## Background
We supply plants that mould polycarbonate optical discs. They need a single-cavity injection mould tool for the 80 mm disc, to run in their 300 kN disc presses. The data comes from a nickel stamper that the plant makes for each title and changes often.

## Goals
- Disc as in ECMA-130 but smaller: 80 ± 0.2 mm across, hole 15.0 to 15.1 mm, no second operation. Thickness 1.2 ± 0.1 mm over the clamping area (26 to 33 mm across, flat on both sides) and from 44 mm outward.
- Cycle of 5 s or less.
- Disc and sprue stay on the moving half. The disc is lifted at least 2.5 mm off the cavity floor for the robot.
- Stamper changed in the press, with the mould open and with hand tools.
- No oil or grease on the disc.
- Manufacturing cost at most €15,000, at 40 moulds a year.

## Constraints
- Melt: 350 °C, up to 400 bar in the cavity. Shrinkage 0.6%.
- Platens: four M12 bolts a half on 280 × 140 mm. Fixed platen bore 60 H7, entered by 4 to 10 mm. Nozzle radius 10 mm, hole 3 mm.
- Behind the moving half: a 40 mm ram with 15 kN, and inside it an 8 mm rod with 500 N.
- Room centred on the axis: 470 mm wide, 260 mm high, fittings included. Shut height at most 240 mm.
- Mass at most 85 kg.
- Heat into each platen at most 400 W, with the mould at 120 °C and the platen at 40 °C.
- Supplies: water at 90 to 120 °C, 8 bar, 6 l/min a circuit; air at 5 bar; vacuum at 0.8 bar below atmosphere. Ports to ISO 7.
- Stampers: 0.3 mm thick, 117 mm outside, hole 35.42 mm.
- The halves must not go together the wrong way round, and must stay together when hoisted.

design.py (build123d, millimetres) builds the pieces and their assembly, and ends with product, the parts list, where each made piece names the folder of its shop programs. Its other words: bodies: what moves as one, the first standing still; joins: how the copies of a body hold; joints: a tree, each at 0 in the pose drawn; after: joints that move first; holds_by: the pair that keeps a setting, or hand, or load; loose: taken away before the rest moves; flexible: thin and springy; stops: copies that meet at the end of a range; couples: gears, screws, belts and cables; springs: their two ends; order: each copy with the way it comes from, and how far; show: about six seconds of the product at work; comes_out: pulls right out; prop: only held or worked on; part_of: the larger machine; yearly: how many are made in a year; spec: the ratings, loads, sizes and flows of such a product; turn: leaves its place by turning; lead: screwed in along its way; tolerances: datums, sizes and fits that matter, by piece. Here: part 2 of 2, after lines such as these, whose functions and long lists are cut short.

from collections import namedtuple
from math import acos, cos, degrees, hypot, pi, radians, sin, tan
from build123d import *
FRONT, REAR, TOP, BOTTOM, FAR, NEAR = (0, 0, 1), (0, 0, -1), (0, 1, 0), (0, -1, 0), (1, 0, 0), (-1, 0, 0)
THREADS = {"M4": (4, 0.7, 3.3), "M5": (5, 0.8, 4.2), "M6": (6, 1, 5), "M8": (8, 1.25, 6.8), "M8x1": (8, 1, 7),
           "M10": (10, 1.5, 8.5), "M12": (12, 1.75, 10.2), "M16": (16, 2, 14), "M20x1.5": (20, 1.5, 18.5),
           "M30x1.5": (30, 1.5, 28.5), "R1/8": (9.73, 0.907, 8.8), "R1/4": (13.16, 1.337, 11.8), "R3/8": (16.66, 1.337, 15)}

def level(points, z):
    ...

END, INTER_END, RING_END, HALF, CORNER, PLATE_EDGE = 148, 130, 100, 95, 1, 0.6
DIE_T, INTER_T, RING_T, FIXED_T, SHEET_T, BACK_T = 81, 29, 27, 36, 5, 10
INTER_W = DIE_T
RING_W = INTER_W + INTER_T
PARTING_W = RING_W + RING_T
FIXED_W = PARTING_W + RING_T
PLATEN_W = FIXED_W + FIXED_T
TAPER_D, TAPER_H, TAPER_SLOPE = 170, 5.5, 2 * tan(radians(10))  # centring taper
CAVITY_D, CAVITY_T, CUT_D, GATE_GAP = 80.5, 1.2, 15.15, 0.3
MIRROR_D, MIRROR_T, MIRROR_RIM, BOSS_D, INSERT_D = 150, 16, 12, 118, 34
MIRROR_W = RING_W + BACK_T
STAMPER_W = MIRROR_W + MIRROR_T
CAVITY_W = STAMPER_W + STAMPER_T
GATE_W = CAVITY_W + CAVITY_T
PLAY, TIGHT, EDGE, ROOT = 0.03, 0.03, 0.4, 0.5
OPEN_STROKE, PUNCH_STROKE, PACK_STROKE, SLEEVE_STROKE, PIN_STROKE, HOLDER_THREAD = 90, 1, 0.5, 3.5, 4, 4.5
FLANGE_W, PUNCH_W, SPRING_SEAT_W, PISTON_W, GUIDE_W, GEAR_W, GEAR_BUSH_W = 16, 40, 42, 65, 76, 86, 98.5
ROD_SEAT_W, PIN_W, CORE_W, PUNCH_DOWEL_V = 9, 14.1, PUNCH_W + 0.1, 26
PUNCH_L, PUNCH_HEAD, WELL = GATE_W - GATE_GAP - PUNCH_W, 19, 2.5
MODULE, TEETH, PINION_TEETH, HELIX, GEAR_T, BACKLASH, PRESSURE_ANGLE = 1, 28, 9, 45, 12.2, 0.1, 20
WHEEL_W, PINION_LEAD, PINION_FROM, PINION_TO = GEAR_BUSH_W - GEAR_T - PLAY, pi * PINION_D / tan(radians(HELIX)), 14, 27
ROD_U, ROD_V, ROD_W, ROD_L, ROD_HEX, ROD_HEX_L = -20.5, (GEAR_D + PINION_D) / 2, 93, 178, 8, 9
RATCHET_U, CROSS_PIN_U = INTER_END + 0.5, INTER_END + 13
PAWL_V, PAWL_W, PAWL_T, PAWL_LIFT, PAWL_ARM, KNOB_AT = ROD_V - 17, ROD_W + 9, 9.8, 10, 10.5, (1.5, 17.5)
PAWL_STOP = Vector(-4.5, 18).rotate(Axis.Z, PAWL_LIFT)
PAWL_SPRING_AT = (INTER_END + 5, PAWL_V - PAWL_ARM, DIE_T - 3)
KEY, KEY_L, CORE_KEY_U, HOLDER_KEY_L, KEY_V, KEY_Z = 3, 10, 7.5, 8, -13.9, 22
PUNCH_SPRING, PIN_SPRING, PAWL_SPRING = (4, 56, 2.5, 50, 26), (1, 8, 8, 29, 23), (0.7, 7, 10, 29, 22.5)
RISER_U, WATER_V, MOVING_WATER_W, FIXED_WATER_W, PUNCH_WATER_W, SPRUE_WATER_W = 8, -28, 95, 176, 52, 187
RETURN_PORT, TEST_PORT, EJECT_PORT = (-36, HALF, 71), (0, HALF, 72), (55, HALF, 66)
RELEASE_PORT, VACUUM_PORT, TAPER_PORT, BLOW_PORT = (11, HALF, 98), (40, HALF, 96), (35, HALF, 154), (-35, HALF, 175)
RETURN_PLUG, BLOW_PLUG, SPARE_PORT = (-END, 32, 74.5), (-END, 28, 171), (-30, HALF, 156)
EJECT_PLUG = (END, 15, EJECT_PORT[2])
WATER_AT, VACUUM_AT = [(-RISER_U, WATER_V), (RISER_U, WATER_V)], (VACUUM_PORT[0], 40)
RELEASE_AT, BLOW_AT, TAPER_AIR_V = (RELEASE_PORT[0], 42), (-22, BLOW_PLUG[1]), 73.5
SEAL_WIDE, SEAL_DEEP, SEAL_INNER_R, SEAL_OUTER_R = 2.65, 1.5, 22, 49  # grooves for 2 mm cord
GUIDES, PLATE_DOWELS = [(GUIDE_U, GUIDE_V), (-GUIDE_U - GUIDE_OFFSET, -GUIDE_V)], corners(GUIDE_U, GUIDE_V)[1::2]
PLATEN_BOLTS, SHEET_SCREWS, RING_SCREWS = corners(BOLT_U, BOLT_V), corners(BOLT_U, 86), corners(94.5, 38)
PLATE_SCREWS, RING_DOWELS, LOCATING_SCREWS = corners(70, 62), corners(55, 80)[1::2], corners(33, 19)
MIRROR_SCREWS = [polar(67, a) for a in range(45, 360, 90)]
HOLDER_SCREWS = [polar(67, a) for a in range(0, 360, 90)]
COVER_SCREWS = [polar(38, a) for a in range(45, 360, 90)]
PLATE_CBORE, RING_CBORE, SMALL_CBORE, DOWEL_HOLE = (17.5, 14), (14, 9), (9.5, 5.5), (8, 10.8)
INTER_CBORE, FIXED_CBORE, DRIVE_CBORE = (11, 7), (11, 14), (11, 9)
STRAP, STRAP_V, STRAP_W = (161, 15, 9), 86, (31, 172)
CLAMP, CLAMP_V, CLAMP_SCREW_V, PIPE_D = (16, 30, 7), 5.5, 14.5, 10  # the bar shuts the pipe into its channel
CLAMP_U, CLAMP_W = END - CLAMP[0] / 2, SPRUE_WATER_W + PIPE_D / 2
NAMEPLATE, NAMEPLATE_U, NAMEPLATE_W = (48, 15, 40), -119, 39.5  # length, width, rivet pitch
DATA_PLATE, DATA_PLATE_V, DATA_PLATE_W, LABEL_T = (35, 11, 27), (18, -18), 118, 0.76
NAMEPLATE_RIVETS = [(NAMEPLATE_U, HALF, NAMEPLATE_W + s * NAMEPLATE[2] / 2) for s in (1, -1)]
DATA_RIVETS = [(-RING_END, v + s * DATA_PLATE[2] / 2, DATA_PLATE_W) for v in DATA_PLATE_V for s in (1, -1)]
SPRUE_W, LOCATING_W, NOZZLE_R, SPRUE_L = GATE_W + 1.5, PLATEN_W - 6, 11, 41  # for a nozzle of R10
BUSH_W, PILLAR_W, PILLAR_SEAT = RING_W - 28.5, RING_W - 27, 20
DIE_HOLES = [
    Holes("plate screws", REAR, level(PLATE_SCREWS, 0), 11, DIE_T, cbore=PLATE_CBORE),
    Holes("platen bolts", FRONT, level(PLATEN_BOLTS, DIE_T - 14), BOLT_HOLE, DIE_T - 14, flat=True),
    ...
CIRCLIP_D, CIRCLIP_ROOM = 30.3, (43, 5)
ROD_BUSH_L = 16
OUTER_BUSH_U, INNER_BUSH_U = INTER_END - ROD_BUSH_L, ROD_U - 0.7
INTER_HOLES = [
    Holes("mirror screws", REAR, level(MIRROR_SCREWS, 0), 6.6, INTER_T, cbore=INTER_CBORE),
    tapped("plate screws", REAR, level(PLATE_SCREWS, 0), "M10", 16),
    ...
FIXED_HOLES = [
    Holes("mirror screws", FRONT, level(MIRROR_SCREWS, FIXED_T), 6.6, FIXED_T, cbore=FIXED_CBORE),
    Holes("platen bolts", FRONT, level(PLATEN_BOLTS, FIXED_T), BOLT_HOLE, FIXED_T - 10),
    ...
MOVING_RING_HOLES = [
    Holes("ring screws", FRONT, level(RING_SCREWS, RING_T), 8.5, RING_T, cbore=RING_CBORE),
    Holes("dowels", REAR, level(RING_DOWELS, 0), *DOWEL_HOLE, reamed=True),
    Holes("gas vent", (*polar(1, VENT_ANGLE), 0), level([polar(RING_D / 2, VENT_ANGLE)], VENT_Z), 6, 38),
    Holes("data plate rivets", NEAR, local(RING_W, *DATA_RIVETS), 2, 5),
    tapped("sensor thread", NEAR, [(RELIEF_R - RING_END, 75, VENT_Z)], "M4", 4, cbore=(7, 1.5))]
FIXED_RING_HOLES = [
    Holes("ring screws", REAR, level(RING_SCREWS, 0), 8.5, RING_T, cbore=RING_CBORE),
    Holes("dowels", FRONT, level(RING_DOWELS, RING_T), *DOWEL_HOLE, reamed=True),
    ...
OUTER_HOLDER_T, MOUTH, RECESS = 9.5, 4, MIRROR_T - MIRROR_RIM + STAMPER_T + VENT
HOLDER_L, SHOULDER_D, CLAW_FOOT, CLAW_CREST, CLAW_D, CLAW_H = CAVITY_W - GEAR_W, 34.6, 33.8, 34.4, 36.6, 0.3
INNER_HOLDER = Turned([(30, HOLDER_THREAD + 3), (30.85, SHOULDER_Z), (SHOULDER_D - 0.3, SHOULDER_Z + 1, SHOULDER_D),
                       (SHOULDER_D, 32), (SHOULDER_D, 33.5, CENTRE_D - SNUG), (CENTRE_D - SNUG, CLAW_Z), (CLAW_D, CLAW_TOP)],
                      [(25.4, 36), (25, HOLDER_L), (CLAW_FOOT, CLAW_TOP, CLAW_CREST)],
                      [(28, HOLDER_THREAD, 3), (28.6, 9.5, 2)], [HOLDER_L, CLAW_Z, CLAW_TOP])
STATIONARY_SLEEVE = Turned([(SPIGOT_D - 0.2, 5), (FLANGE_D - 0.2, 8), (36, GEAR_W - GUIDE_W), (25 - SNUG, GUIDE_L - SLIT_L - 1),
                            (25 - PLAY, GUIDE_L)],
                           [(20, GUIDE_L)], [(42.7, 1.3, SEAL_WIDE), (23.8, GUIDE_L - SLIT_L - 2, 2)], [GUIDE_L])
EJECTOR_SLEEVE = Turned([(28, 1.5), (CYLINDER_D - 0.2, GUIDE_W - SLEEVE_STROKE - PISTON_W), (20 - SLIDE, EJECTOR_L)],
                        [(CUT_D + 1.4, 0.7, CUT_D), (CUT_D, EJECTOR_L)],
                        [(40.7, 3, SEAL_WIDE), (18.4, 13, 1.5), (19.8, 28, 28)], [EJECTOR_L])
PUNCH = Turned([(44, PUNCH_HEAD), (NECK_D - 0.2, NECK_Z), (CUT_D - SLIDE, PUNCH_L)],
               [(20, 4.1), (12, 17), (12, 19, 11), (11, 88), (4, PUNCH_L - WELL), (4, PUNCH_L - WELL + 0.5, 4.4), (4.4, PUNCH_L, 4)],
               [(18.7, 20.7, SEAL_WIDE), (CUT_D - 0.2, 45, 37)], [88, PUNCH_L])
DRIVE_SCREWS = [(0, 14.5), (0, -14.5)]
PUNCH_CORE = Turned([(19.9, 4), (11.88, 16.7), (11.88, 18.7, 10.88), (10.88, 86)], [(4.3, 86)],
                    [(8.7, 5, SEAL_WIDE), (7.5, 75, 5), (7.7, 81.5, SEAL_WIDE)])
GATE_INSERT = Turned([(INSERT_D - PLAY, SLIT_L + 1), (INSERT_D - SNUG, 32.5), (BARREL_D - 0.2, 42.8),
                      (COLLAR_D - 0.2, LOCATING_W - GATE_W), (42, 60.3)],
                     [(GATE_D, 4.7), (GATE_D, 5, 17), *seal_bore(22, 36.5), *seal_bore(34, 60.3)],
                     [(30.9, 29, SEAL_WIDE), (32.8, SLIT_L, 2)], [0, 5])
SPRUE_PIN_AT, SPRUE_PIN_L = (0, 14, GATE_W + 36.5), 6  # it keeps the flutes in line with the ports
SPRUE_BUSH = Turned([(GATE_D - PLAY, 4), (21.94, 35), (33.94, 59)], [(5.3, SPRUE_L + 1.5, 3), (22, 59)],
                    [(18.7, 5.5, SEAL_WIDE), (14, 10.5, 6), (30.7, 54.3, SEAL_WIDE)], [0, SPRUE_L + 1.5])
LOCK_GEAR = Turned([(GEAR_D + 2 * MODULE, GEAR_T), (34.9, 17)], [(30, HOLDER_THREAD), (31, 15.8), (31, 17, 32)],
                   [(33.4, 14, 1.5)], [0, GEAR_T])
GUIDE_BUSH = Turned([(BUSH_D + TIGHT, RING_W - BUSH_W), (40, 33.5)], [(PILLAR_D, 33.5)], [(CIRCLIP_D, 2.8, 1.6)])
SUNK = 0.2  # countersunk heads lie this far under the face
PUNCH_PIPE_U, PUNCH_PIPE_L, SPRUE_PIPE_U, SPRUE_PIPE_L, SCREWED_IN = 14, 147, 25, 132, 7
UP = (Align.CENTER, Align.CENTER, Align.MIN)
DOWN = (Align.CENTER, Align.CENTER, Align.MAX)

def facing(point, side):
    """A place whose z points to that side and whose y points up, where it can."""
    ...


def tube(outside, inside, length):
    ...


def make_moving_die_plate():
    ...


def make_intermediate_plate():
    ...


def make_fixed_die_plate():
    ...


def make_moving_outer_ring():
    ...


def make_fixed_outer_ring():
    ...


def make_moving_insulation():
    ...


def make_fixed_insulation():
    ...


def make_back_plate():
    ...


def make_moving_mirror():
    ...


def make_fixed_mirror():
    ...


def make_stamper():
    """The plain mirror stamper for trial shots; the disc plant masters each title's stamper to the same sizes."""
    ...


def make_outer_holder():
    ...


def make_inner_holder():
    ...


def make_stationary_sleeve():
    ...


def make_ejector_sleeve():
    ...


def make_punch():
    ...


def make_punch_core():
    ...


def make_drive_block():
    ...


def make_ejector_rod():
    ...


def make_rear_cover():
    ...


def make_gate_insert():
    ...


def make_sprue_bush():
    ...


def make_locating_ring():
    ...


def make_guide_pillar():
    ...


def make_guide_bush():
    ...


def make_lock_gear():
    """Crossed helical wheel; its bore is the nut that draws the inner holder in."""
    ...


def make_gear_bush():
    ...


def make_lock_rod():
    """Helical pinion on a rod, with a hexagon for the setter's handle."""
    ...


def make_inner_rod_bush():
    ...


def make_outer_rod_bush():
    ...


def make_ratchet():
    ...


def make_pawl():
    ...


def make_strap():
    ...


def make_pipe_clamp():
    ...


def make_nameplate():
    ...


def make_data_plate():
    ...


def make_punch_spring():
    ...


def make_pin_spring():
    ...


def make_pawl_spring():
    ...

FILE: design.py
# ---------------------------------------------------------------- bought pieces
def make_cap_screw(d, length):
    """ISO 4762"""
    head, key = {5: (8.5, 4), 6: (10, 5), 8: (13, 6), 10: (16, 8)}[d]
    with BuildPart() as screw:
        Cylinder(head / 2, d, align=UP)
        chamfer(screw.edges().sort_by(Axis.Z)[-1], d / 10)
        Cylinder(d / 2, length, align=DOWN)
        with BuildSketch(Plane.XY.offset(d)):
            RegularPolygon(key / 2, 6, major_radius=False)
        extrude(amount=-0.55 * d, mode=Mode.SUBTRACT)
    return screw.part


def make_countersunk_screw(d, length):
    """ISO 10642"""
    with BuildPart() as screw:
        Cone(d / 2, 1.12 * d, 0.62 * d, align=DOWN)
        Cylinder(d / 2, length, align=DOWN)
        with BuildSketch():
            RegularPolygon((d + 1) / 4, 6, major_radius=False)
        extrude(amount=-0.44 * d, mode=Mode.SUBTRACT)
    return screw.part


def make_shoulder_screw():
    """ISO 7379, 6 x 10"""
    with BuildPart() as screw:
        Cylinder(2.5, 9.5, align=DOWN)
        Cylinder((6 - PLAY) / 2, 10, align=UP)
        with Locations((0, 0, 10)):
            Cylinder(5, 4.5, align=UP)
        with BuildSketch(Plane.XY.offset(14.5)):
            RegularPolygon(1.5, 6, major_radius=False)
        extrude(amount=-2.5, mode=Mode.SUBTRACT)
    return screw.part


def make_plug(thread, key):
    """DIN 906"""
    with BuildPart() as plug:
        Cylinder(THREADS[thread][0] / 2, 8, align=DOWN)
        chamfer(plug.edges().filter_by(GeomType.CIRCLE), 0.6)
        with BuildSketch():
            RegularPolygon(key / 2, 6, major_radius=False)
        extrude(amount=-4, mode=Mode.SUBTRACT)
    return plug.part


def make_rivet():
    """Round-head grooved pin, ISO 8746, 2 x 5"""
    with BuildPart() as rivet:
        Cylinder(1.8, 1.3, align=UP)
        fillet(rivet.edges().sort_by(Axis.Z)[-1], 1.2)
        Cylinder(1, 5, align=DOWN)
    return rivet.part


def make_dowel(d, length):
    with BuildPart() as dowel:
        Cylinder(d / 2, length, align=UP)
        chamfer(dowel.edges().filter_by(GeomType.CIRCLE), d / 12)
    return dowel.part


def make_diamond_pin():
    """Its head is relieved along x, toward the round dowel."""
    with BuildPart() as pin:
        Cylinder(8.02 / 2, 10, align=DOWN)
        Cylinder(7.99 / 2, 10, align=UP)
        rims = pin.edges().sort_by(Axis.Z)
        chamfer([rims.first, rims.last], 0.6)
        with BuildSketch():
            Circle(5)
            Polygon((3, 0), (0, 5), (-3, 0), (0, -5), align=None, mode=Mode.SUBTRACT)
        extrude(amount=10, mode=Mode.SUBTRACT)
    return pin.part


def make_spring_pin(length):
    """ISO 8752, 3 mm"""
    with BuildPart() as pin:
        add(make_dowel(3, length))
        Hole(0.9)
        Box(3, 0.2, length, align=(Align.MIN, Align.CENTER, Align.MIN), mode=Mode.SUBTRACT)
    return pin.part


def make_circlip():
    """DIN 471, 32 x 1.5"""
    with BuildPart() as ring:
        with BuildSketch():
            with Locations((0, 0.7)):
                Circle(18)
            Rectangle(14.7, 21, align=(Align.CENTER, Align.MAX))
            Circle(20.35, mode=Mode.INTERSECT)
            Circle(CIRCLIP_D / 2, mode=Mode.SUBTRACT)
            Rectangle(4.7, 21, align=(Align.CENTER, Align.MAX), mode=Mode.SUBTRACT)
            with Locations((-4.85, -17.2), (4.85, -17.2)):
                Circle(1.25, mode=Mode.SUBTRACT)
        extrude(amount=1.5)
    return ring.part


def make_pawl_knob():
    """Knurled thumb screw DIN 464, M4 x 8"""
    with BuildPart() as knob:
        with Locations((0, 0, 6)):
            Cylinder(8, 3.5, align=UP)
        chamfer(knob.edges().filter_by(GeomType.CIRCLE), EDGE)
        Cylinder(4, 6, align=UP)
        Cylinder(2, 8, align=DOWN)
    return knob.part


def make_key():
    with BuildPart() as key:
        Box(KEY_L, KEY, KEY, align=UP)
        chamfer(key.edges(), 0.2)
    return key.part


def make_holder_key():
    """DIN 6885 A"""
    with BuildPart() as key:
        with BuildSketch():
            SlotOverall(HOLDER_KEY_L, KEY, rotation=90)
        extrude(amount=KEY)
        chamfer(key.edges().filter_by(Plane.XY), 0.2)
    return key.part


def make_o_ring(bore, cord=2):
    with BuildPart() as ring:
        Torus((bore + cord) / 2, cord / 2)
    return ring.part


def make_ejector_pin():
    """ISO 6751, 4 g6, cut to length"""
    with BuildPart() as pin:
        Cylinder(4, 3, align=UP)
        Cylinder(3.99 / 2, PUNCH_W + PUNCH_L - WELL - PIN_W, align=UP)
    return pin.part


def make_elbow(thread, head, reach, drop):
    """Long male elbow with a square head; its hose end points down."""
    r = THREADS[thread][0] / 2
    with BuildPart() as elbow:
        with Locations((0, 0, reach)):
            Box(head, head, head)
        fillet(elbow.edges(), 2.5)
        with Locations((0, 0, reach)):
            Cylinder(head / 2 - 0.8, reach - 6, align=DOWN)
            Cylinder(r, reach + SCREWED_IN, align=DOWN)
        with Locations(facing((0, 0, reach), BOTTOM)):
            Cylinder(r, drop, align=UP)
            chamfer(elbow.edges().sort_by(Axis.Y)[0], 1.3)
            Cylinder(r / 2, drop, align=UP, mode=Mode.SUBTRACT)
        with Locations((0, 0, -SCREWED_IN)):
            Cylinder(r / 2 + 0.3, reach + SCREWED_IN + r / 2 + 0.5, align=UP, mode=Mode.SUBTRACT)
    return elbow.part


def make_pipe(length, hexagon):
    """Extension pipe: R1/8 at the tip, Rc1/4 in the hexagon."""
    with BuildPart() as pipe:
        with BuildSketch(Plane.XY.offset(length)):
            RegularPolygon(8.5, 6, major_radius=False)
        extrude(amount=-hexagon)
        with Locations((0, 0, length)):
            Cone(8.2 + hexagon, 8.2, hexagon, align=DOWN, mode=Mode.INTERSECT)
            Cylinder(PIPE_D / 2, length - 10, align=DOWN)
            Cylinder(THREADS["R1/8"][0] / 2, length, align=DOWN)
            CounterBoreHole(3, THREADS["R1/4"][0] / 2, SCREWED_IN + 0.5)
    return pipe.part


def make_nipple():
    with BuildPart() as nipple:
        Cylinder(5.5, 11, align=UP)
        with Locations((0, 0, 5)):
            Cylinder(THREADS["R1/4"][0] / 2, 5 + SCREWED_IN, align=DOWN)
        with Locations((0, 0, 7)):
            Torus(5.7, 1.2, mode=Mode.SUBTRACT)
        with Locations((0, 0, 11)):
            CounterSinkHole(3, 4.5)
        with BuildSketch(Plane.XY.offset(11)):
            RegularPolygon(3.5, 6, major_radius=False)
        extrude(amount=-6, mode=Mode.SUBTRACT)
    return nipple.part


def make_fitting(thread, hose, flats, neck, shoulder, height):
    """Body of a push-in fitting; it is round if it has no flats."""
    with BuildPart() as body:
        with Locations((0, 0, neck)):
            Cylinder(flats * 0.57 if flats else hose / 2 + 3.5, shoulder - neck, align=UP)
        chamfer(body.edges().filter_by(GeomType.CIRCLE), 0.7)
        if flats:
            with BuildSketch():
                RegularPolygon(flats / 2, 6, major_radius=False)
            extrude(amount=shoulder, mode=Mode.INTERSECT)
        with Locations((0, 0, neck)):
            Cylinder(hose / 2 + 2.7, height - neck, align=UP)
            Cylinder(THREADS[thread][0] / 2, neck + SCREWED_IN, align=DOWN)
        with Locations((0, 0, height)):
            CounterBoreHole(2, hose / 2 + 1.5, 4)
    return body.part


def make_collar(hose, capped=False):
    """Release collar of a push-in fitting, or its blanking cap."""
    with BuildPart() as collar:
        with Locations((0, 0, 2)):
            Cylinder(hose / 2 + 2.9, 2, align=UP)
            fillet(collar.edges().sort_by(Axis.Z)[-1], 0.6)
            Cylinder(hose / 2 + 1.5, 6, align=DOWN)
        Cylinder(hose / 2 + 2.7, 1.2, align=UP)
        if not capped:
            Hole(hose / 2)
    return collar.part


def make_disc():
    # The moulding in the cavity, with the groove that the inner holder's claw leaves
    with BuildPart() as disc:
        add(tube(CAVITY_D - PLAY, CUT_D, CAVITY_T))
        add(tube(CLAW_D + PLAY, CLAW_FOOT, CLAW_H), mode=Mode.SUBTRACT)
    return disc.part


# Thread, head, reach, drop
MIRROR_ELBOW, PUNCH_ELBOW = ("R3/8", 19, 47, 22), ("R1/4", 17, 43, 25)
# Thread, hose, flats, and the heights of neck, shoulder and body
AIR_FITTING, VACUUM_FITTING = ("R1/4", 6, 14, 3, 10, 12), ("R1/8", 4, 12, 3, 8, 9)
RETURN_FITTING, TEST_FITTING = ("R1/4", 8, 0, 2, 14, 14), ("R1/4", 10, 17, 1, 18, 18)
MOULD = Plane.YZ.location * Pos(0, HALF)


def at(w, u=0, v=0, side=FRONT):
    """A place in the mould's frame."""
    return MOULD * facing((u, v, w), side)


def on(point, side, lift=0):
    return MOULD * facing(point, side) * Pos(Z=lift)


def groove_w(w, piece, k):
    """The middle of an O-ring groove on a piece that starts at w."""
    _, z, width = piece.grooves[k]
    return w + z + width / 2


if __name__ == "__main__":
    ends = [(-1, NEAR), (1, FAR)]
    backs = [at(RING_W), at(FIXED_W, side=REAR)]
    pinned = [(INTER_W, PLATE_DOWELS, REAR), (RING_W, RING_DOWELS, FRONT), (FIXED_W, RING_DOWELS, REAR)]
    under, over = SEAL_DEEP / 2, BACK_T - SEAL_DEEP / 2
    pawl = at(PAWL_W, INTER_END, PAWL_V, FAR) * Rot(Z=180)
    ratchet = at(ROD_W, RATCHET_U, ROD_V, FAR) * Rot(Z=180)
    m4, m5, m6, m8 = make_countersunk_screw(4, 12), make_cap_screw(5, 12), make_cap_screw(6, 40), make_cap_screw(8, 30)
    dowel, spring_pin, rivet = make_dowel(8, 20), make_spring_pin(16), make_rivet()
    mirror_elbow, air_ports = make_elbow(*MIRROR_ELBOW), (EJECT_PORT, RELEASE_PORT, TAPER_PORT)
    assembly = Compound(children=[
        at(FIXED_W) * make_fixed_die_plate(),  # Fixed die plate-1
        at(INTER_W) * make_intermediate_plate(),  # Intermediate plate-1
        at(0) * make_moving_die_plate(),  # Moving die plate-1
        at(RING_W) * make_moving_outer_ring(),  # Moving outer ring-1
        at(PARTING_W) * make_fixed_outer_ring(),  # Fixed outer ring-1
        at(0, side=REAR) * make_moving_insulation(),  # Moving insulation-1
        at(PLATEN_W) * make_fixed_insulation(),  # Fixed insulation-1
        *[place * make_back_plate() for place in backs],  # Back plate
        at(MIRROR_W) * make_moving_mirror(),  # Moving mirror-1
        at(FIXED_W - BACK_T, side=REAR) * make_fixed_mirror(),  # Fixed mirror-1
        at(STAMPER_W) * make_stamper(),  # Stamper-1
        at(CAVITY_W) * make_disc(),  # Disc-1
        at(MIRROR_W + MIRROR_RIM) * make_outer_holder(),  # Outer holder-1
        at(GEAR_W) * make_inner_holder(),  # Inner holder-1
        at(GUIDE_W) * make_stationary_sleeve(),  # Stationary sleeve-1
        at(PISTON_W) * make_ejector_sleeve(),  # Ejector sleeve-1
        at(PUNCH_W) * make_punch(),  # Punch-1
        at(CORE_W) * make_punch_core(),  # Punch core-1
        at(CORE_W, CORE_KEY_U + KEY_L / 2) * make_key(),  # Core key-1
        at(0) * make_drive_block(),  # Drive block-1
        at(0) * make_ejector_rod(),  # Ejector rod-1
        at(PIN_W) * make_ejector_pin(),  # Ejector pin-1
        at(FLANGE_W) * make_punch_spring(),  # Punch spring-1
        at(CORE_W - PIN_SPRING[-1]) * make_pin_spring(),  # Pin spring-1
        at(0) * make_rear_cover(),  # Rear cover-1
        at(1, 0, PUNCH_DOWEL_V) * make_dowel(4, 14),  # Punch dowel-1
        at(GATE_W) * make_gate_insert(),  # Gate insert-1
        at(SPRUE_W) * make_sprue_bush(),  # Sprue bush-1
        on(SPRUE_PIN_AT, FRONT, -SPRUE_PIN_L / 2) * make_spring_pin(SPRUE_PIN_L),  # Sprue bush pin-1
        at(LOCATING_W) * make_locating_ring(),  # Locating ring-1
        *[at(PILLAR_W, *p) * make_guide_pillar() for p in GUIDES],  # Guide pillar
        *[at(PLATEN_W - RING_CBORE[1], *p) * make_cap_screw(8, 20) for p in GUIDES],  # Pillar screw
        *[at(BUSH_W, *p) * make_guide_bush() for p in GUIDES],  # Guide bush
        *[at(BUSH_W + GUIDE_BUSH.grooves[0][1], *p) * make_circlip() for p in GUIDES],  # Bush circlip
        at(WHEEL_W) * make_lock_gear(),  # Lock gear-1
        at(GEAR_BUSH_W) * make_gear_bush(),  # Gear bush-1
        at(GEAR_W + KEY_Z, 0, KEY_V, BOTTOM) * make_holder_key(),  # Holder key-1
        at(ROD_W, ROD_U, ROD_V, FAR) * make_lock_rod(),  # Lock rod-1
        at(ROD_W, INNER_BUSH_U, ROD_V, FAR) * make_inner_rod_bush(),  # Inner rod bush-1
        at(ROD_W, OUTER_BUSH_U, ROD_V, FAR) * make_outer_rod_bush(),  # Outer rod bush-1
        ratchet * make_ratchet(),  # Ratchet-1
        at(ROD_W, CROSS_PIN_U, ROD_V - 8, TOP) * spring_pin,  # Ratchet pin-1
        pawl * Pos(Z=0.1) * make_pawl(),  # Pawl-1
        pawl * Pos(*KNOB_AT, PAWL_T + 0.1) * make_pawl_knob(),  # Pawl knob-1
        pawl * make_shoulder_screw(),  # Pawl pivot-1
        pawl * Pos(PAWL_STOP.X, PAWL_STOP.Y, -8) * spring_pin,  # Pawl stop-1
        on(PAWL_SPRING_AT, FRONT) * make_pawl_spring(),  # Pawl spring-1
        at(sum(STRAP_W) / 2, -END, STRAP_V, NEAR) * make_strap(),  # Strap-1
        *[at(w, -END - STRAP[2], STRAP_V, NEAR) * make_cap_screw(6, 20) for w in STRAP_W],  # Strap screw
        *[at(CLAMP_W, s * CLAMP_U, CLAMP_V) * make_pipe_clamp() for s, _ in ends],  # Pipe clamp
        *[at(CLAMP_W + CLAMP[2] - SUNK, s * CLAMP_U, CLAMP_SCREW_V) * m4 for s, _ in ends],  # Clamp screw
        at(NAMEPLATE_W, NAMEPLATE_U, HALF, TOP) * Rot(Z=90) * make_nameplate(),  # Nameplate-1
        *[at(DATA_PLATE_W, -RING_END, v, NEAR) * Rot(Z=90) * make_data_plate() for v in DATA_PLATE_V],  # Data plate
        *[on(p, TOP, LABEL_T) * rivet for p in NAMEPLATE_RIVETS],  # Rivet
        *[on(p, NEAR, LABEL_T) * rivet for p in DATA_RIVETS],  # Rivet
        *[at(PLATE_CBORE[1], *p, REAR) * make_cap_screw(10, 80) for p in PLATE_SCREWS],  # Plate screw
        *[at(PARTING_W - RING_CBORE[1], *p) * m8 for p in RING_SCREWS],  # Ring screw
        *[at(PARTING_W + RING_CBORE[1], *p, REAR) * m8 for p in RING_SCREWS],  # Ring screw
        *[at(INTER_W + INTER_CBORE[1], *p, REAR) * m6 for p in MIRROR_SCREWS],  # Mirror screw
        *[at(PLATEN_W - FIXED_CBORE[1], *p) * m6 for p in MIRROR_SCREWS],  # Mirror screw
        *[at(DRIVE_CBORE[1], *p, REAR) * m6 for p in DRIVE_SCREWS],  # Punch screw
        *[at(MIRROR_W + MIRROR_RIM + OUTER_HOLDER_T - SMALL_CBORE[1], *p) * m5 for p in HOLDER_SCREWS],  # Holder screw
        *[at(SMALL_CBORE[1], *p, REAR) * m5 for p in COVER_SCREWS],  # Cover screw
        *[at(PLATEN_W - SUNK, *p) * make_countersunk_screw(5, 12) for p in LOCATING_SCREWS],  # Locating screw
        *[at(SUNK - SHEET_T, *p, REAR) * m4 for p in SHEET_SCREWS],  # Sheet screw
        *[at(PLATEN_W + SHEET_T - SUNK, *p) * m4 for p in SHEET_SCREWS],  # Sheet screw
        *[at(w - 10, *p) * dowel for w, (p, _), _ in pinned],  # Dowel
        *[MOULD * Plane((*p, w), p, side).location * make_diamond_pin() for w, (_, p), side in pinned],  # Diamond pin
        *[place * Pos(Z=over) * make_o_ring(42) for place in backs],  # Inner seal
        *[place * Pos(Z=z) * make_o_ring(96) for place in backs for z in (under, over)],  # Outer seal
        *[place * Pos(*p, under) * make_o_ring(7) for place in backs for p in WATER_AT],  # Water seal
        *[backs[0] * Pos(*VACUUM_AT, z) * make_o_ring(4) for z in (under, over)],  # Vacuum seal
        at(groove_w(CORE_W, PUNCH_CORE, 0)) * make_o_ring(8.5),  # Core head seal-1
        at(groove_w(CORE_W, PUNCH_CORE, 2)) * make_o_ring(7.5),  # Core tip seal-1
        at(groove_w(PUNCH_W, PUNCH, 0)) * make_o_ring(18.5),  # Punch seal-1
        at(groove_w(PISTON_W, EJECTOR_SLEEVE, 0)) * make_o_ring(40),  # Piston seal-1
        at(groove_w(GUIDE_W, STATIONARY_SLEEVE, 0)) * make_o_ring(42),  # Cylinder seal-1
        at(groove_w(PISTON_W, EJECTOR_SLEEVE, 1)) * make_o_ring(18, 1),  # Stem seal-1
        at(MIRROR_W + SEAL_WIDE / 2) * make_o_ring(35),  # Holder seal-1
        at(groove_w(GEAR_W, INNER_HOLDER, 1)) * make_o_ring(28, 1.5),  # Nut seal-1
        at(groove_w(WHEEL_W, LOCK_GEAR, 0)) * make_o_ring(33, 1),  # Hub seal-1
        at(groove_w(GATE_W, GATE_INSERT, 0)) * make_o_ring(30),  # Gate seal-1
        at(groove_w(SPRUE_W, SPRUE_BUSH, 0)) * make_o_ring(18.5),  # Sprue tip seal-1
        at(groove_w(SPRUE_W, SPRUE_BUSH, 2)) * make_o_ring(30),  # Sprue head seal-1
        *[at(MOVING_WATER_W, s * INTER_END, WATER_V, side) * mirror_elbow for s, side in ends],  # Mirror elbow
        *[at(FIXED_WATER_W, s * END, WATER_V, side) * mirror_elbow for s, side in ends],  # Mirror elbow
        *[at(PUNCH_WATER_W, s * PUNCH_PIPE_U, 0, side) * make_pipe(PUNCH_PIPE_L, 22) for s, side in ends],  # Punch pipe
        *[at(PUNCH_WATER_W, s * (PUNCH_PIPE_U + PUNCH_PIPE_L), 0, side) * make_elbow(*PUNCH_ELBOW) for s, side in ends],  # Punch elbow
        *[at(SPRUE_WATER_W, s * SPRUE_PIPE_U, 0, side) * make_pipe(SPRUE_PIPE_L, 8.7) for s, side in ends],  # Sprue pipe
        *[at(SPRUE_WATER_W, s * (SPRUE_PIPE_U + SPRUE_PIPE_L), 0, side) * make_nipple() for s, side in ends],  # Water nipple
        *[on(p, side) * make_plug("M8x1", 4) for p, side in ((RETURN_PLUG, NEAR), (EJECT_PLUG, FAR), (BLOW_PLUG, NEAR))],  # Gallery plug
        on(SPARE_PORT, TOP, -2) * make_plug("R1/8", 5),  # Port plug-1
        *[on(p, TOP) * make_fitting(*AIR_FITTING) for p in air_ports],  # Air fitting
        *[on(p, TOP, AIR_FITTING[-1]) * make_collar(AIR_FITTING[1]) for p in air_ports],  # Air fitting collar
        on(BLOW_PORT, TOP) * make_fitting(*AIR_FITTING),  # Blow fitting-1
        on(BLOW_PORT, TOP, AIR_FITTING[-1]) * make_collar(AIR_FITTING[1]),  # Blow fitting collar-1
        on(VACUUM_PORT, TOP) * make_fitting(*VACUUM_FITTING),  # Vacuum fitting-1
        on(VACUUM_PORT, TOP, VACUUM_FITTING[-1]) * make_collar(VACUUM_FITTING[1]),  # Vacuum fitting collar-1
        on(RETURN_PORT, TOP) * make_fitting(*RETURN_FITTING),  # Return fitting-1
        on(RETURN_PORT, TOP, RETURN_FITTING[-1]) * make_collar(RETURN_FITTING[1]),  # Return fitting collar-1
        on(TEST_PORT, TOP) * make_fitting(*TEST_FITTING),  # Test fitting-1
        on(TEST_PORT, TOP, TEST_FITTING[-1]) * make_collar(TEST_FITTING[1], capped=True),  # Test fitting collar-1
    ])


# ---------------------------------------------------------------- the product
def copies(name, *numbers):
    return [f"{name}-{n}" for n in numbers or (1,)]


def ones(*names):
    return [f"{name}-1" for name in names]


def point(w, u=0, v=0):
    return [w, u, v + HALF]


def way(side):
    return [side[2], side[0], side[1]]


def put(names, side, travel):
    return {"put": names, "from": way(side), "travel": travel}


def thread(name, start, end, male=True):
    return {"male": male, "d": THREADS[name][0], "pitch": THREADS[name][1], "from": [0, 0, start], "to": [0, 0, end]}


def made(material, finish, *names, **more):
    return {name: {"folder": name.lower().replace(" ", "_"), "material": material, "finish": finish, **more} for name in names}


def unit(name, material, finish, grams, *threads):
    return {"bought": name, "material": material, "finish": finish, "grams": grams, "threads": list(threads)}


def push_in(name, sizes, grams, finish, colour):
    sold = f"push-in pneumatic fitting {sizes[0]}, {sizes[1]} mm tube, straight, {colour} collar, 10 bar"
    return {name: unit(sold, "brass", finish, grams, thread(sizes[0], sizes[3], -SCREWED_IN)),
            f"{name} collar": unit(sold, "PBT", f"{colour} plastic", 1)}


def fit(name, n=1):
    return put([f"{name}-{n}", f"{name} collar-{n}"], TOP, 30)


def slide(name, base, body, side, stroke, **more):
    return {"name": name, "type": "slide", "on": base, "moves": body, "at": point(RING_W), "axis": way(side),
            "range": [0, stroke], **more}


def dowel_limits(rows, guide_seats=()):
    dowels = [Vector(place) - Vector(hole.side) * hole.depth / 2 for hole in rows if "dowels" in hole.name for place in hole.places]
    return {"features": [{"at": list(place), "size": "H7", "position": 0.03} for place in [*dowels, *guide_seats]]}


def air(mouth, *end):
    return {"of": "air", "bar": 5, "in": point(mouth[2], mouth[0], HALF - 3), "out": point(*end)}


def water(w, u, v):
    return {"of": "water", "bar": 8, "in": point(w, -u, v), "out": point(w, u, v)}


FIRST, SECOND = (1, 2, 3, 4), (5, 6, 7, 8)  # screws of the moving half and of the fixed half
STRAP_TURNS, TAKE_OUT, SWING = 21 * 360, 20, -32
STRAP_OFF = {"strap screw 1": STRAP_TURNS, "strap screw 2": STRAP_TURNS, "strap": 70}
OPENED = {**STRAP_OFF, "open": 70}
UNLOCK = 360 * TEETH / PINION_TEETH * HOLDER_THREAD / THREADS["M30x1.5"][1]

product = {
    "name": "Optical disc injection mould",
    "yearly": 40,
    "part_of": "injection moulding machine",
    "pieces": {
        # The plates are of 420 mould steel that is sold pre-hardened to 30 HRC
        **made("stainless steel 420", "steel", "Fixed die plate", "Intermediate plate", "Moving die plate", "Back plate",
               "Gate insert", "Sprue bush"),
        **made("tool steel H13", "steel", "Moving outer ring", "Fixed outer ring", "Outer holder", "Stationary sleeve"),
        # So is the inner holder: it grows with heat as the mirror does, and comes out of a hot mould
        **made("stainless steel 420", "steel", "Inner holder", threads=[thread("M30x1.5", 0, HOLDER_THREAD)]),
        **made("tool steel P20", "steel", "Drive block", "Ejector rod"),
        **made("stainless steel 440C", "yellow titanium nitride", "Moving mirror", "Fixed mirror"),
        **made("stainless steel 440C", "dark steel", "Punch", "Ejector sleeve"),
        **made("case-hardening steel 16MnCr5", "ground steel", "Guide pillar", "Guide bush"),
        **made("case-hardening steel 16MnCr5", "steel", "Lock rod"),
        **made("case-hardening steel 16MnCr5", "steel", "Lock gear", threads=[thread("M30x1.5", 0, HOLDER_THREAD, male=False)]),
        **made("alloy steel 42CrMo4", "steel", "Ratchet", "Pawl"),
        **made("steel C45", "steel", "Locating ring", "Rear cover", "Strap", "Pipe clamp"),
        **made("stainless steel 303", "stainless steel", "Punch core"),
        **made("stainless steel 304", "stainless steel", "Nameplate", "Data plate"),
        **made("bronze CuSn12", "bronze", "Gear bush", "Inner rod bush"),
        **made("bronze CuSn12", "bronze", "Outer rod bush", threads=[thread("M20x1.5", 4, ROD_BUSH_L)]),
        **made("nickel alloy 200", "nickel", "Stamper"),
        **made("G10 laminate", "#4d443e plastic", "Moving insulation", "Fixed insulation"),
        **made("spring steel", "steel", "Punch spring", "Pin spring", "Pawl spring"),
        **{name: {"bought": f"ISO4762 {size} 12.9", "material": "alloy steel", "finish": "blackened steel"} for name, size in {
            "Plate screw": "M10x80", "Pillar screw": "M8x20", "Mirror screw": "M6x40", "Punch screw": "M6x40",
            "Holder screw": "M5x12", "Cover screw": "M5x12"}.items()},
        **{name: {"bought": size, "finish": "stainless steel"} for name, size in {
            "Ring screw": "ISO4762 M8x30", "Strap screw": "ISO4762 M6x20", "Locating screw": "ISO10642 M5x12",
            "Sheet screw": "ISO10642 M4x12", "Clamp screw": "ISO10642 M4x12", "Dowel": "ISO2338 8x20",
            "Punch dowel": "ISO2338 4x14"}.items()},
        **{name: unit(f"slotted spring pin ISO 8752, 3 x {length}, stainless", "stainless steel", "stainless steel", 0.035 * length)
           for name, length in (("Ratchet pin", 16), ("Pawl stop", 16), ("Sprue bush pin", SPRUE_PIN_L))},
        **{f"{name} seal": {"bought": f"ORING {bore}x2", "material": "rubber FKM"} for name, bore in {
            "Inner": 42, "Outer": 96, "Water": 7, "Vacuum": 4, "Core head": 8.5, "Core tip": 7.5, "Punch": 18.5,
            "Piston": 40, "Cylinder": 42, "Holder": 35, "Gate": 30, "Sprue tip": 18.5, "Sprue head": 30}.items()},
        "Stem seal": {"bought": "ORING 18x1", "material": "rubber FKM"},  # it keeps return air out of the cavity
        "Nut seal": {"bought": "ORING 28x1.5", "material": "rubber FKM"},
        "Hub seal": {"bought": "ORING 33x1", "material": "rubber FKM"},
        "Disc": {**unit("80 mm optical disc substrate", "PC", "clear", 7), "prop": True},
        "Ejector pin": unit("ejector pin ISO 6751, 4 x 160, cut to length", "hardened steel", "ground steel", 13),
        "Diamond pin": unit("diamond locating pin 8 x 20, shank p6, head g6", "hardened steel", "ground steel", 6),
        "Holder key": unit("round-ended parallel key DIN6885 A 3 x 3 x 8, steel C45", "steel C45", "steel", 0.5),
        "Core key": unit("square-ended parallel key DIN6885 B 3 x 3 x 10, steel C45", "steel C45", "steel", 0.7),
        "Bush circlip": {**unit("shaft circlip DIN 471 32 x 1.5, groove 30.3 x 1.6", "spring steel", "blackened steel", 3.5),
                         "flexible": True},
        # Pawl knob, pawl pivot and punch screws go in with high-temperature thread lock
        "Pawl knob": unit("knurled thumb screw M4 x 8, with collar, head 16 x 9.5", "stainless steel 303", "stainless steel", 8.4,
                          thread("M4", 0, -8)),
        "Pawl pivot": unit("shoulder screw 6 x 10, M5, ISO 7379, 12.9", "alloy steel", "blackened steel", 6, thread("M5", 0, -9.5)),
        "Rivet": unit("round-head grooved pin ISO 8746, 2 x 5", "stainless steel", "stainless steel", 0.2),
        "Gallery plug": unit("taper screw plug DIN906 M8x1, steel, hexagon socket 4", "steel", "zinc steel", 2.5, thread("M8x1", 0, -8)),
        "Port plug": unit("taper screw plug DIN906 R1/8, steel, hexagon socket 5", "steel", "blackened steel", 3.6, thread("R1/8", 0, -8)),
        "Mirror elbow": unit("long male elbow R3/8 x G3/8, 16 bar", "steel", "zinc steel", 110, thread("R3/8", 6, -SCREWED_IN)),
        "Punch elbow": unit("long male elbow R1/4 x G1/4, 16 bar", "steel", "zinc steel", 85, thread("R1/4", 6, -SCREWED_IN)),
        **{f"{name} pipe": unit(f"mould extension pipe R1/8 x Rc1/4, cut to {length}, 16 bar", "stainless steel", "stainless steel", 70,
                                thread("R1/8", 10, 0), thread("R1/4", length, length - SCREWED_IN - 0.5, male=False))
           for name, length in (("Punch", PUNCH_PIPE_L), ("Sprue", SPRUE_PIPE_L))},
        "Water nipple": unit("quick-coupling plug R1/4, 16 bar", "brass", "nickel", 12, thread("R1/4", 5, -SCREWED_IN)),
        **push_in("Air fitting", AIR_FITTING, 18, "brass", "white"),
        **push_in("Blow fitting", AIR_FITTING, 18, "brass", "blue"),
        **push_in("Vacuum fitting", VACUUM_FITTING, 10, "nickel", "black"),
        **push_in("Return fitting", RETURN_FITTING, 22, "nickel", "white"),
        **push_in("Test fitting", TEST_FITTING, 36, "brass", "white"),
    },
    "bodies": {
        "fixed half": ["Fixed die plate-1"],
        "moving half": [
            *ones("Intermediate plate", "Moving die plate", "Moving outer ring", "Moving insulation", "Back plate",
                  "Moving mirror", "Stamper", "Outer holder", "Stationary sleeve", "Rear cover", "Gear bush",
                  "Inner rod bush", "Outer rod bush", "Pawl pivot", "Pawl stop", "Pawl spring", "Punch spring", "Nameplate",
                  "Inner seal", "Cylinder seal", "Holder seal", "Vacuum fitting", "Vacuum fitting collar", "Return fitting",
                  "Return fitting collar", "Test fitting", "Test fitting collar", "Punch dowel"),
            *[copy for name in ("Guide bush", "Bush circlip", "Data plate", "Outer seal", "Water seal", "Vacuum seal", "Mirror elbow",
                                "Gallery plug", "Air fitting", "Air fitting collar", "Dowel", "Diamond pin")
              for copy in copies(name, 1, 2)],
            *[copy for name in ("Plate screw", "Ring screw", "Mirror screw", "Holder screw", "Cover screw", "Sheet screw")
              for copy in copies(name, *FIRST)],
            *copies("Rivet", *range(1, 7))],
        "punch": ones("Punch", "Punch core", "Core key", "Drive block", "Punch seal", "Core head seal", "Core tip seal", "Pin spring")
        + [copy for name in ("Punch screw", "Punch pipe", "Punch elbow") for copy in copies(name, 1, 2)],
        "sprue ejector": ones("Ejector rod", "Ejector pin"),
        "disc ejector": ones("Ejector sleeve", "Piston seal", "Stem seal"),
        "disc": ["Disc-1"],
        "lock rod": ones("Lock rod", "Ratchet", "Ratchet pin"),
        "lock gear": ones("Lock gear", "Hub seal"),
        "inner holder": ones("Inner holder", "Holder key", "Nut seal"),
        "pawl": ones("Pawl", "Pawl knob"),
        "strap": ["Strap-1"],
        "strap screw 1": ["Strap screw-1"],
        "strap screw 2": ["Strap screw-2"],
    },
    "joins": [[copy, seat, "press"] for names, seat in (
        (copies("Guide pillar", 1, 2) + ["Dowel-3", "Diamond pin-3"], "Fixed die plate-1"),
        (copies("Guide bush", 1, 2) + copies("Dowel", 1, 2) + copies("Diamond pin", 1, 2), "Intermediate plate-1"),
        (ones("Gear bush", "Inner rod bush", "Pawl stop"), "Intermediate plate-1"),
        (copies("Rivet", 1, 2), "Moving die plate-1"), (copies("Rivet", 3, 4, 5, 6), "Moving outer ring-1"),
        (["Sprue bush pin-1"], "Gate insert-1"), (["Punch dowel-1"], "Rear cover-1"), (["Holder key-1"], "Inner holder-1"),
        *[([f"{name} fitting collar-{n}"], f"{name} fitting-{n}")
          for name, n in (("Air", 1), ("Air", 2), ("Air", 3), ("Blow", 1), ("Vacuum", 1), ("Return", 1), ("Test", 1))],
        (["Ratchet pin-1"], "Lock rod-1"), (["Ratchet pin-1"], "Ratchet-1")) for copy in names],
    "joints": [
        {"name": "strap", "type": "slide", "on": "fixed half", "moves": "strap", "at": point(STRAP_W[1], -END, STRAP_V),
         "axis": way(TOP), "range": [0, STRAP_OFF["strap"]], "loose": True,
         "after": {"strap screw 1": STRAP_TURNS, "strap screw 2": STRAP_TURNS}},
        *[{"name": f"strap screw {n}", "type": "screw", "on": half, "moves": f"strap screw {n}", "at": point(w, -END, STRAP_V),
           "axis": way(NEAR), "pitch": THREADS["M6"][1], "range": [0, STRAP_TURNS], "comes_out": True}
          for n, w, half in zip((1, 2), STRAP_W, ("moving half", "fixed half"))],
        # The pillars guide the last 32 mm; beyond them the press's platens carry and stop the halves
        slide("open", "fixed half", "moving half", REAR, OPEN_STROKE, comes_out=True, after=STRAP_OFF),
        # The press's ram pushes the drive block with 15 kN, and its centre rod pushes the ejector rod; springs return both
        slide("punch", "moving half", "punch", FRONT, PUNCH_STROKE, after={"disc ejector": PACK_STROKE}),
        slide("sprue ejector", "punch", "sprue ejector", FRONT, PIN_STROKE),
        # The punch drives the sleeve's packing stroke; air drives it on to eject, and back
        slide("disc ejector", "moving half", "disc ejector", FRONT, SLEEVE_STROKE, holds_by="load",
              after={**OPENED, "disc.slide": TAKE_OUT}),
        {"name": "disc", "type": "turn-slide", "on": "moving half", "moves": "disc", "at": point(CAVITY_W, 300, 80),
         "axis": way(FRONT), "range": {"slide": [0, TAKE_OUT], "turn": [SWING, 0]}, "loose": True,
         "after": {**OPENED, "disc.slide": TAKE_OUT}},
        {"name": "pawl", "type": "hinge", "on": "moving half", "moves": "pawl", "at": point(PAWL_W, INTER_END + 5, PAWL_V),
         "axis": way(FAR), "range": [0, PAWL_LIFT]},
        # The pawl is lifted only to unlock; in locking it rides over the teeth
        {"name": "lock rod", "type": "hinge", "on": "moving half", "moves": "lock rod", "at": point(ROD_W, INTER_END - 8, ROD_V),
         "axis": way(FAR), "range": [0, UNLOCK], "holds_by": ["Pawl-1", "Ratchet-1"],
         "after": {**OPENED, "pawl": PAWL_LIFT}},
        {"name": "lock gear", "type": "hinge", "on": "moving half", "moves": "lock gear", "at": point(GEAR_BUSH_W), "axis": way(FRONT)},
        # The nut drives the first 4.5 mm; a hand then draws out holder and stamper, with the outer holder off
        slide("inner holder", "moving half", "inner holder", FRONT, 50, comes_out=True),
    ],
    "couples": [
        {"follows": "lock gear", "drive": "lock rod", "ratio": -PINION_TEETH / TEETH, "between": ["Lock gear-1", "Lock rod-1"]},
        {"follows": "inner holder", "drive": "lock gear", "ratio": -THREADS["M30x1.5"][1] / 360,
         "between": ["Inner holder-1", "Lock gear-1"]}],
    "stops": [{"joint": joint, "at": value, "between": ones(*pair)} for joint, value, *pair in (
        ("open", 0, "Moving outer ring", "Fixed outer ring"),
        ("punch", 0, "Drive block", "Rear cover"), ("punch", PUNCH_STROKE, "Punch", "Moving die plate"),
        ("sprue ejector", 0, "Ejector rod", "Drive block"), ("sprue ejector", PIN_STROKE, "Ejector rod", "Punch core"),
        ("disc ejector", 0, "Ejector sleeve", "Moving die plate"),
        ("disc ejector", SLEEVE_STROKE, "Ejector sleeve", "Stationary sleeve"),
        ("inner holder", 0, "Inner holder", "Intermediate plate"), ("pawl", PAWL_LIFT, "Pawl", "Pawl stop"))],
    "springs": [
        {"copy": "Punch spring-1", "from": ["punch", point(FLANGE_W)], "to": ["moving half", point(SPRING_SEAT_W)]},
        {"copy": "Pin spring-1", "from": ["sprue ejector", point(CORE_W - PIN_SPRING[-1])], "to": ["punch", point(CORE_W)]},
        {"copy": "Pawl spring-1", "from": ["moving half", point(PAWL_SPRING_AT[2], *PAWL_SPRING_AT[:2])],
         "to": ["pawl", point(PAWL_SPRING_AT[2] + PAWL_SPRING[-1], *PAWL_SPRING_AT[:2])]}],
    "order": [
        {"put": ["Fixed die plate-1"]},
        put(copies("Guide pillar", 1, 2) + ["Dowel-3", "Diamond pin-3"], REAR, 30),
        put(copies("Pillar screw", 1, 2), FRONT, 40),
        put(["Fixed outer ring-1"], REAR, 100),
        put(copies("Ring screw", *SECOND), REAR, 100),
        {"group": "fixed back plate", "steps": [
            {"put": ["Back plate-2"]},
            put(["Outer seal-3", "Water seal-3", "Water seal-4"], FRONT, 10),
            put(["Outer seal-4", "Inner seal-2"], REAR, 10)]},
        put(["@fixed back plate"], REAR, 100),
        put(["Fixed mirror-1"], REAR, 100),
        put(copies("Mirror screw", *SECOND), FRONT, 70),
        {"group": "gate insert", "steps": [{"put": ["Gate insert-1"]}, put(["Gate seal-1"], REAR, 40)]},
        put(["@gate insert"], FRONT, 70),
        put(["Sprue bush pin-1"], FRONT, 40),
        {"group": "sprue bush", "steps": [
            {"put": ["Sprue bush-1"]}, put(["Sprue tip seal-1"], REAR, 15), put(["Sprue head seal-1"], FRONT, 15)]},
        put(["@sprue bush"], FRONT, 70),
        put(["Locating ring-1"], FRONT, 20),
        put(ones("Sprue pipe") + ["Gallery plug-3", "Mirror elbow-3"], NEAR, 140),
        put(["Sprue pipe-2", "Mirror elbow-4"], FAR, 140),
        put(["Water nipple-1"], NEAR, 60),
        put(["Water nipple-2"], FAR, 60),
        put(copies("Pipe clamp", 1, 2), FRONT, 20),
        put(copies("Locating screw", *FIRST) + copies("Clamp screw", 1, 2), FRONT, 30),
        put(["Fixed insulation-1"], FRONT, 20),
        put(copies("Sheet screw", *SECOND), FRONT, 30),
        put(["Port plug-1"], TOP, 20), fit("Air fitting", 3), fit("Blow fitting"),
        {"group": "moving half", "steps": [
            {"put": ["Intermediate plate-1"]},
            put(copies("Guide bush", 1, 2) + ["Dowel-2", "Diamond pin-2"], FRONT, 40),
            put(ones("Dowel", "Diamond pin", "Gear bush"), REAR, 40),
            put(copies("Bush circlip", 1, 2), REAR, 10),
            put(["Moving outer ring-1"], FRONT, 30),
            put(copies("Ring screw", *FIRST), FRONT, 50),

            {"group": "moving back plate", "steps": [
                {"put": ["Back plate-1"]},
                put(ones("Outer seal", "Vacuum seal") + copies("Water seal", 1, 2), REAR, 10),
                put(["Outer seal-2", "Vacuum seal-2", "Inner seal-1"], FRONT, 10)]},
            put(["@moving back plate"], FRONT, 40),
            {"group": "moving mirror", "steps": [{"put": ["Moving mirror-1"]}, put(["Holder seal-1"], REAR, 10)]},
            put(["@moving mirror"], FRONT, 40),
            put(ones("Inner rod bush", "Pawl stop"), FAR, 160),
            put(copies("Mirror screw", *FIRST), REAR, 60),
            {"group": "lock gear", "steps": [{"put": ["Lock gear-1"]}, put(["Hub seal-1"], FRONT, 10)]},
            put(["@lock gear"], REAR, 60),
            {**put(["Lock rod-1"], FAR, 160), "lead": -PINION_LEAD, "at": point(ROD_W, 0, ROD_V)},
            put(["Outer rod bush-1"], FAR, 50),
            put(["Ratchet-1"], FAR, 40),
            put(["Ratchet pin-1"], TOP, 30),
            put(["Pawl-1"], FAR, 40),
            put(ones("Pawl pivot", "Pawl knob"), FAR, 40),
            put(["Pawl spring-1"], REAR, 30),
            {"group": "sleeves", "steps": [
                {"put": ["Ejector sleeve-1"]}, put(["Piston seal-1"], REAR, 15), put(["Stem seal-1"], FRONT, 70),
                {"group": "stationary sleeve", "steps": [{"put": ["Stationary sleeve-1"]}, put(["Cylinder seal-1"], REAR, 10)]},
                put(["@stationary sleeve"], FRONT, 70)]},
            put(["@sleeves"], REAR, 80),
            put(["Moving die plate-1"], REAR, 40),
            put(copies("Plate screw", *FIRST) + ["Punch spring-1"], REAR, 100),
            {"group": "punch", "steps": [
                {"put": ["Punch core-1"]}, put(["Core head seal-1"], FRONT, 90), put(["Core tip seal-1"], FRONT, 10),
                put(["Punch-1"], FRONT, 100), put(["Punch seal-1"], FRONT, 90),
                put(ones("Core key", "Pin spring"), REAR, 10), put(["Ejector pin-1"], REAR, 130), put(["Ejector rod-1"], REAR, 30),
                put(["Drive block-1"], REAR, 50), put(copies("Punch screw", 1, 2), REAR, 60)]},
            put(["@punch"], REAR, 150),
            {"group": "rear cover", "steps": [{"put": ["Rear cover-1"]}, put(["Punch dowel-1"], FRONT, 15)]},
            put(["@rear cover"], REAR, 20),
            put(copies("Cover screw", *FIRST), REAR, 30),
            put(["Moving insulation-1"], REAR, 20),
            put(copies("Sheet screw", *FIRST), REAR, 30),
            put(["Stamper-1"], FRONT, 20),
            {"group": "inner holder", "steps": [
                {"put": ["Inner holder-1"]}, put(["Holder key-1"], BOTTOM, 10), put(["Nut seal-1"], REAR, 15)]},
            put(["@inner holder"], FRONT, 70),
            put(["Outer holder-1"], FRONT, 70),
            put(copies("Holder screw", *FIRST), FRONT, 30),
            put(["Disc-1"], FRONT, 30),  # it is moulded there once the mould runs
            put(copies("Data plate", 1, 2), NEAR, 60),
            put(copies("Rivet", 3, 4, 5, 6), NEAR, 60),
            put(["Nameplate-1"], TOP, 10),
            put(copies("Rivet", 1, 2), TOP, 10),
            put(ones("Punch pipe", "Gallery plug", "Mirror elbow"), NEAR, 150),
            put(["Punch pipe-2", "Gallery plug-2", "Mirror elbow-2"], FAR, 150),
            put(["Punch elbow-1"], NEAR, 40),
            put(["Punch elbow-2"], FAR, 40),
            fit("Vacuum fitting"), fit("Air fitting", 1), fit("Air fitting", 2), fit("Test fitting"), fit("Return fitting")]},
        put(["@moving half"], REAR, OPEN_STROKE),
        put(["Strap-1"], NEAR, 80),
        put(copies("Strap screw", 1, 2), NEAR, 80),
    ],
    "show": [
        {"move": {"strap screw 1": STRAP_TURNS, "strap screw 2": STRAP_TURNS}, "seconds": 0.8},
        {"move": {"strap": STRAP_OFF["strap"]}, "seconds": 0.6},
        {"move": {"punch": PUNCH_STROKE - PACK_STROKE}, "seconds": 0.2},
        {"move": {"punch": PUNCH_STROKE, "disc ejector": PACK_STROKE}, "seconds": 0.2},
        {"move": {"open": OPEN_STROKE}, "seconds": 1.4},
        {"move": {"punch": 0, "sprue ejector": PIN_STROKE, "disc ejector": SLEEVE_STROKE,
                  "disc.slide": SLEEVE_STROKE - PACK_STROKE}, "seconds": 0.8},
        {"move": {"disc.slide": TAKE_OUT}, "seconds": 0.4},
        {"move": {"disc.turn": SWING, "sprue ejector": 0, "disc ejector": 0}, "seconds": 1},
        {"move": {"open": 0}, "seconds": 1.2}],
    "tolerances": {
        "Moving die plate": dowel_limits(DIE_HOLES), "Intermediate plate": dowel_limits(INTER_HOLES, level(GUIDES, 15)),
        "Fixed die plate": dowel_limits(FIXED_HOLES, level(GUIDES, 10)), "Moving outer ring": dowel_limits(MOVING_RING_HOLES),
        "Fixed outer ring": dowel_limits(FIXED_RING_HOLES)},
    "spec": {
        "size": [217, 425, 212],
        "grams": 76000,
        "celsius": [5, 120],
        "mates": [["Locating ring-1", "mould ring 60"]],
        "loads": [{"on": "Moving die plate-1", "newtons": 300000, "way": way(FRONT)},
                  {"joint": "punch", "newtons": 15000}, {"joint": "lock rod", "newton_metres": 5},
                  {"in": "Moving mirror-1", "bar": 8}, {"in": "Fixed mirror-1", "bar": 8}],
        "flows": [water(MOVING_WATER_W, INTER_END + 20, WATER_V), water(FIXED_WATER_W, END + 20, WATER_V),
                  water(PUNCH_WATER_W, END + 30, 0), water(SPRUE_WATER_W, END + 15, 0),
                  air(EJECT_PORT, PISTON_W + 1, 0, 18), air(RETURN_PORT, GUIDE_W - 1.5, 0, 18),
                  air(TAPER_PORT, PARTING_W + TAPER_H + 0.5, TAPER_PORT[0], TAPER_AIR_V),
                  # Release air goes on through ring slits of 0.015, and the vacuum into the groove under the stamper
                  air(RELEASE_PORT, GEAR_W + 30, 0, -15), air(BLOW_PORT, FIXED_W + 1, -12, 15),
                  {**air(VACUUM_PORT, MIRROR_W - 3, *VACUUM_AT), "bar": -0.8}],
    },
}
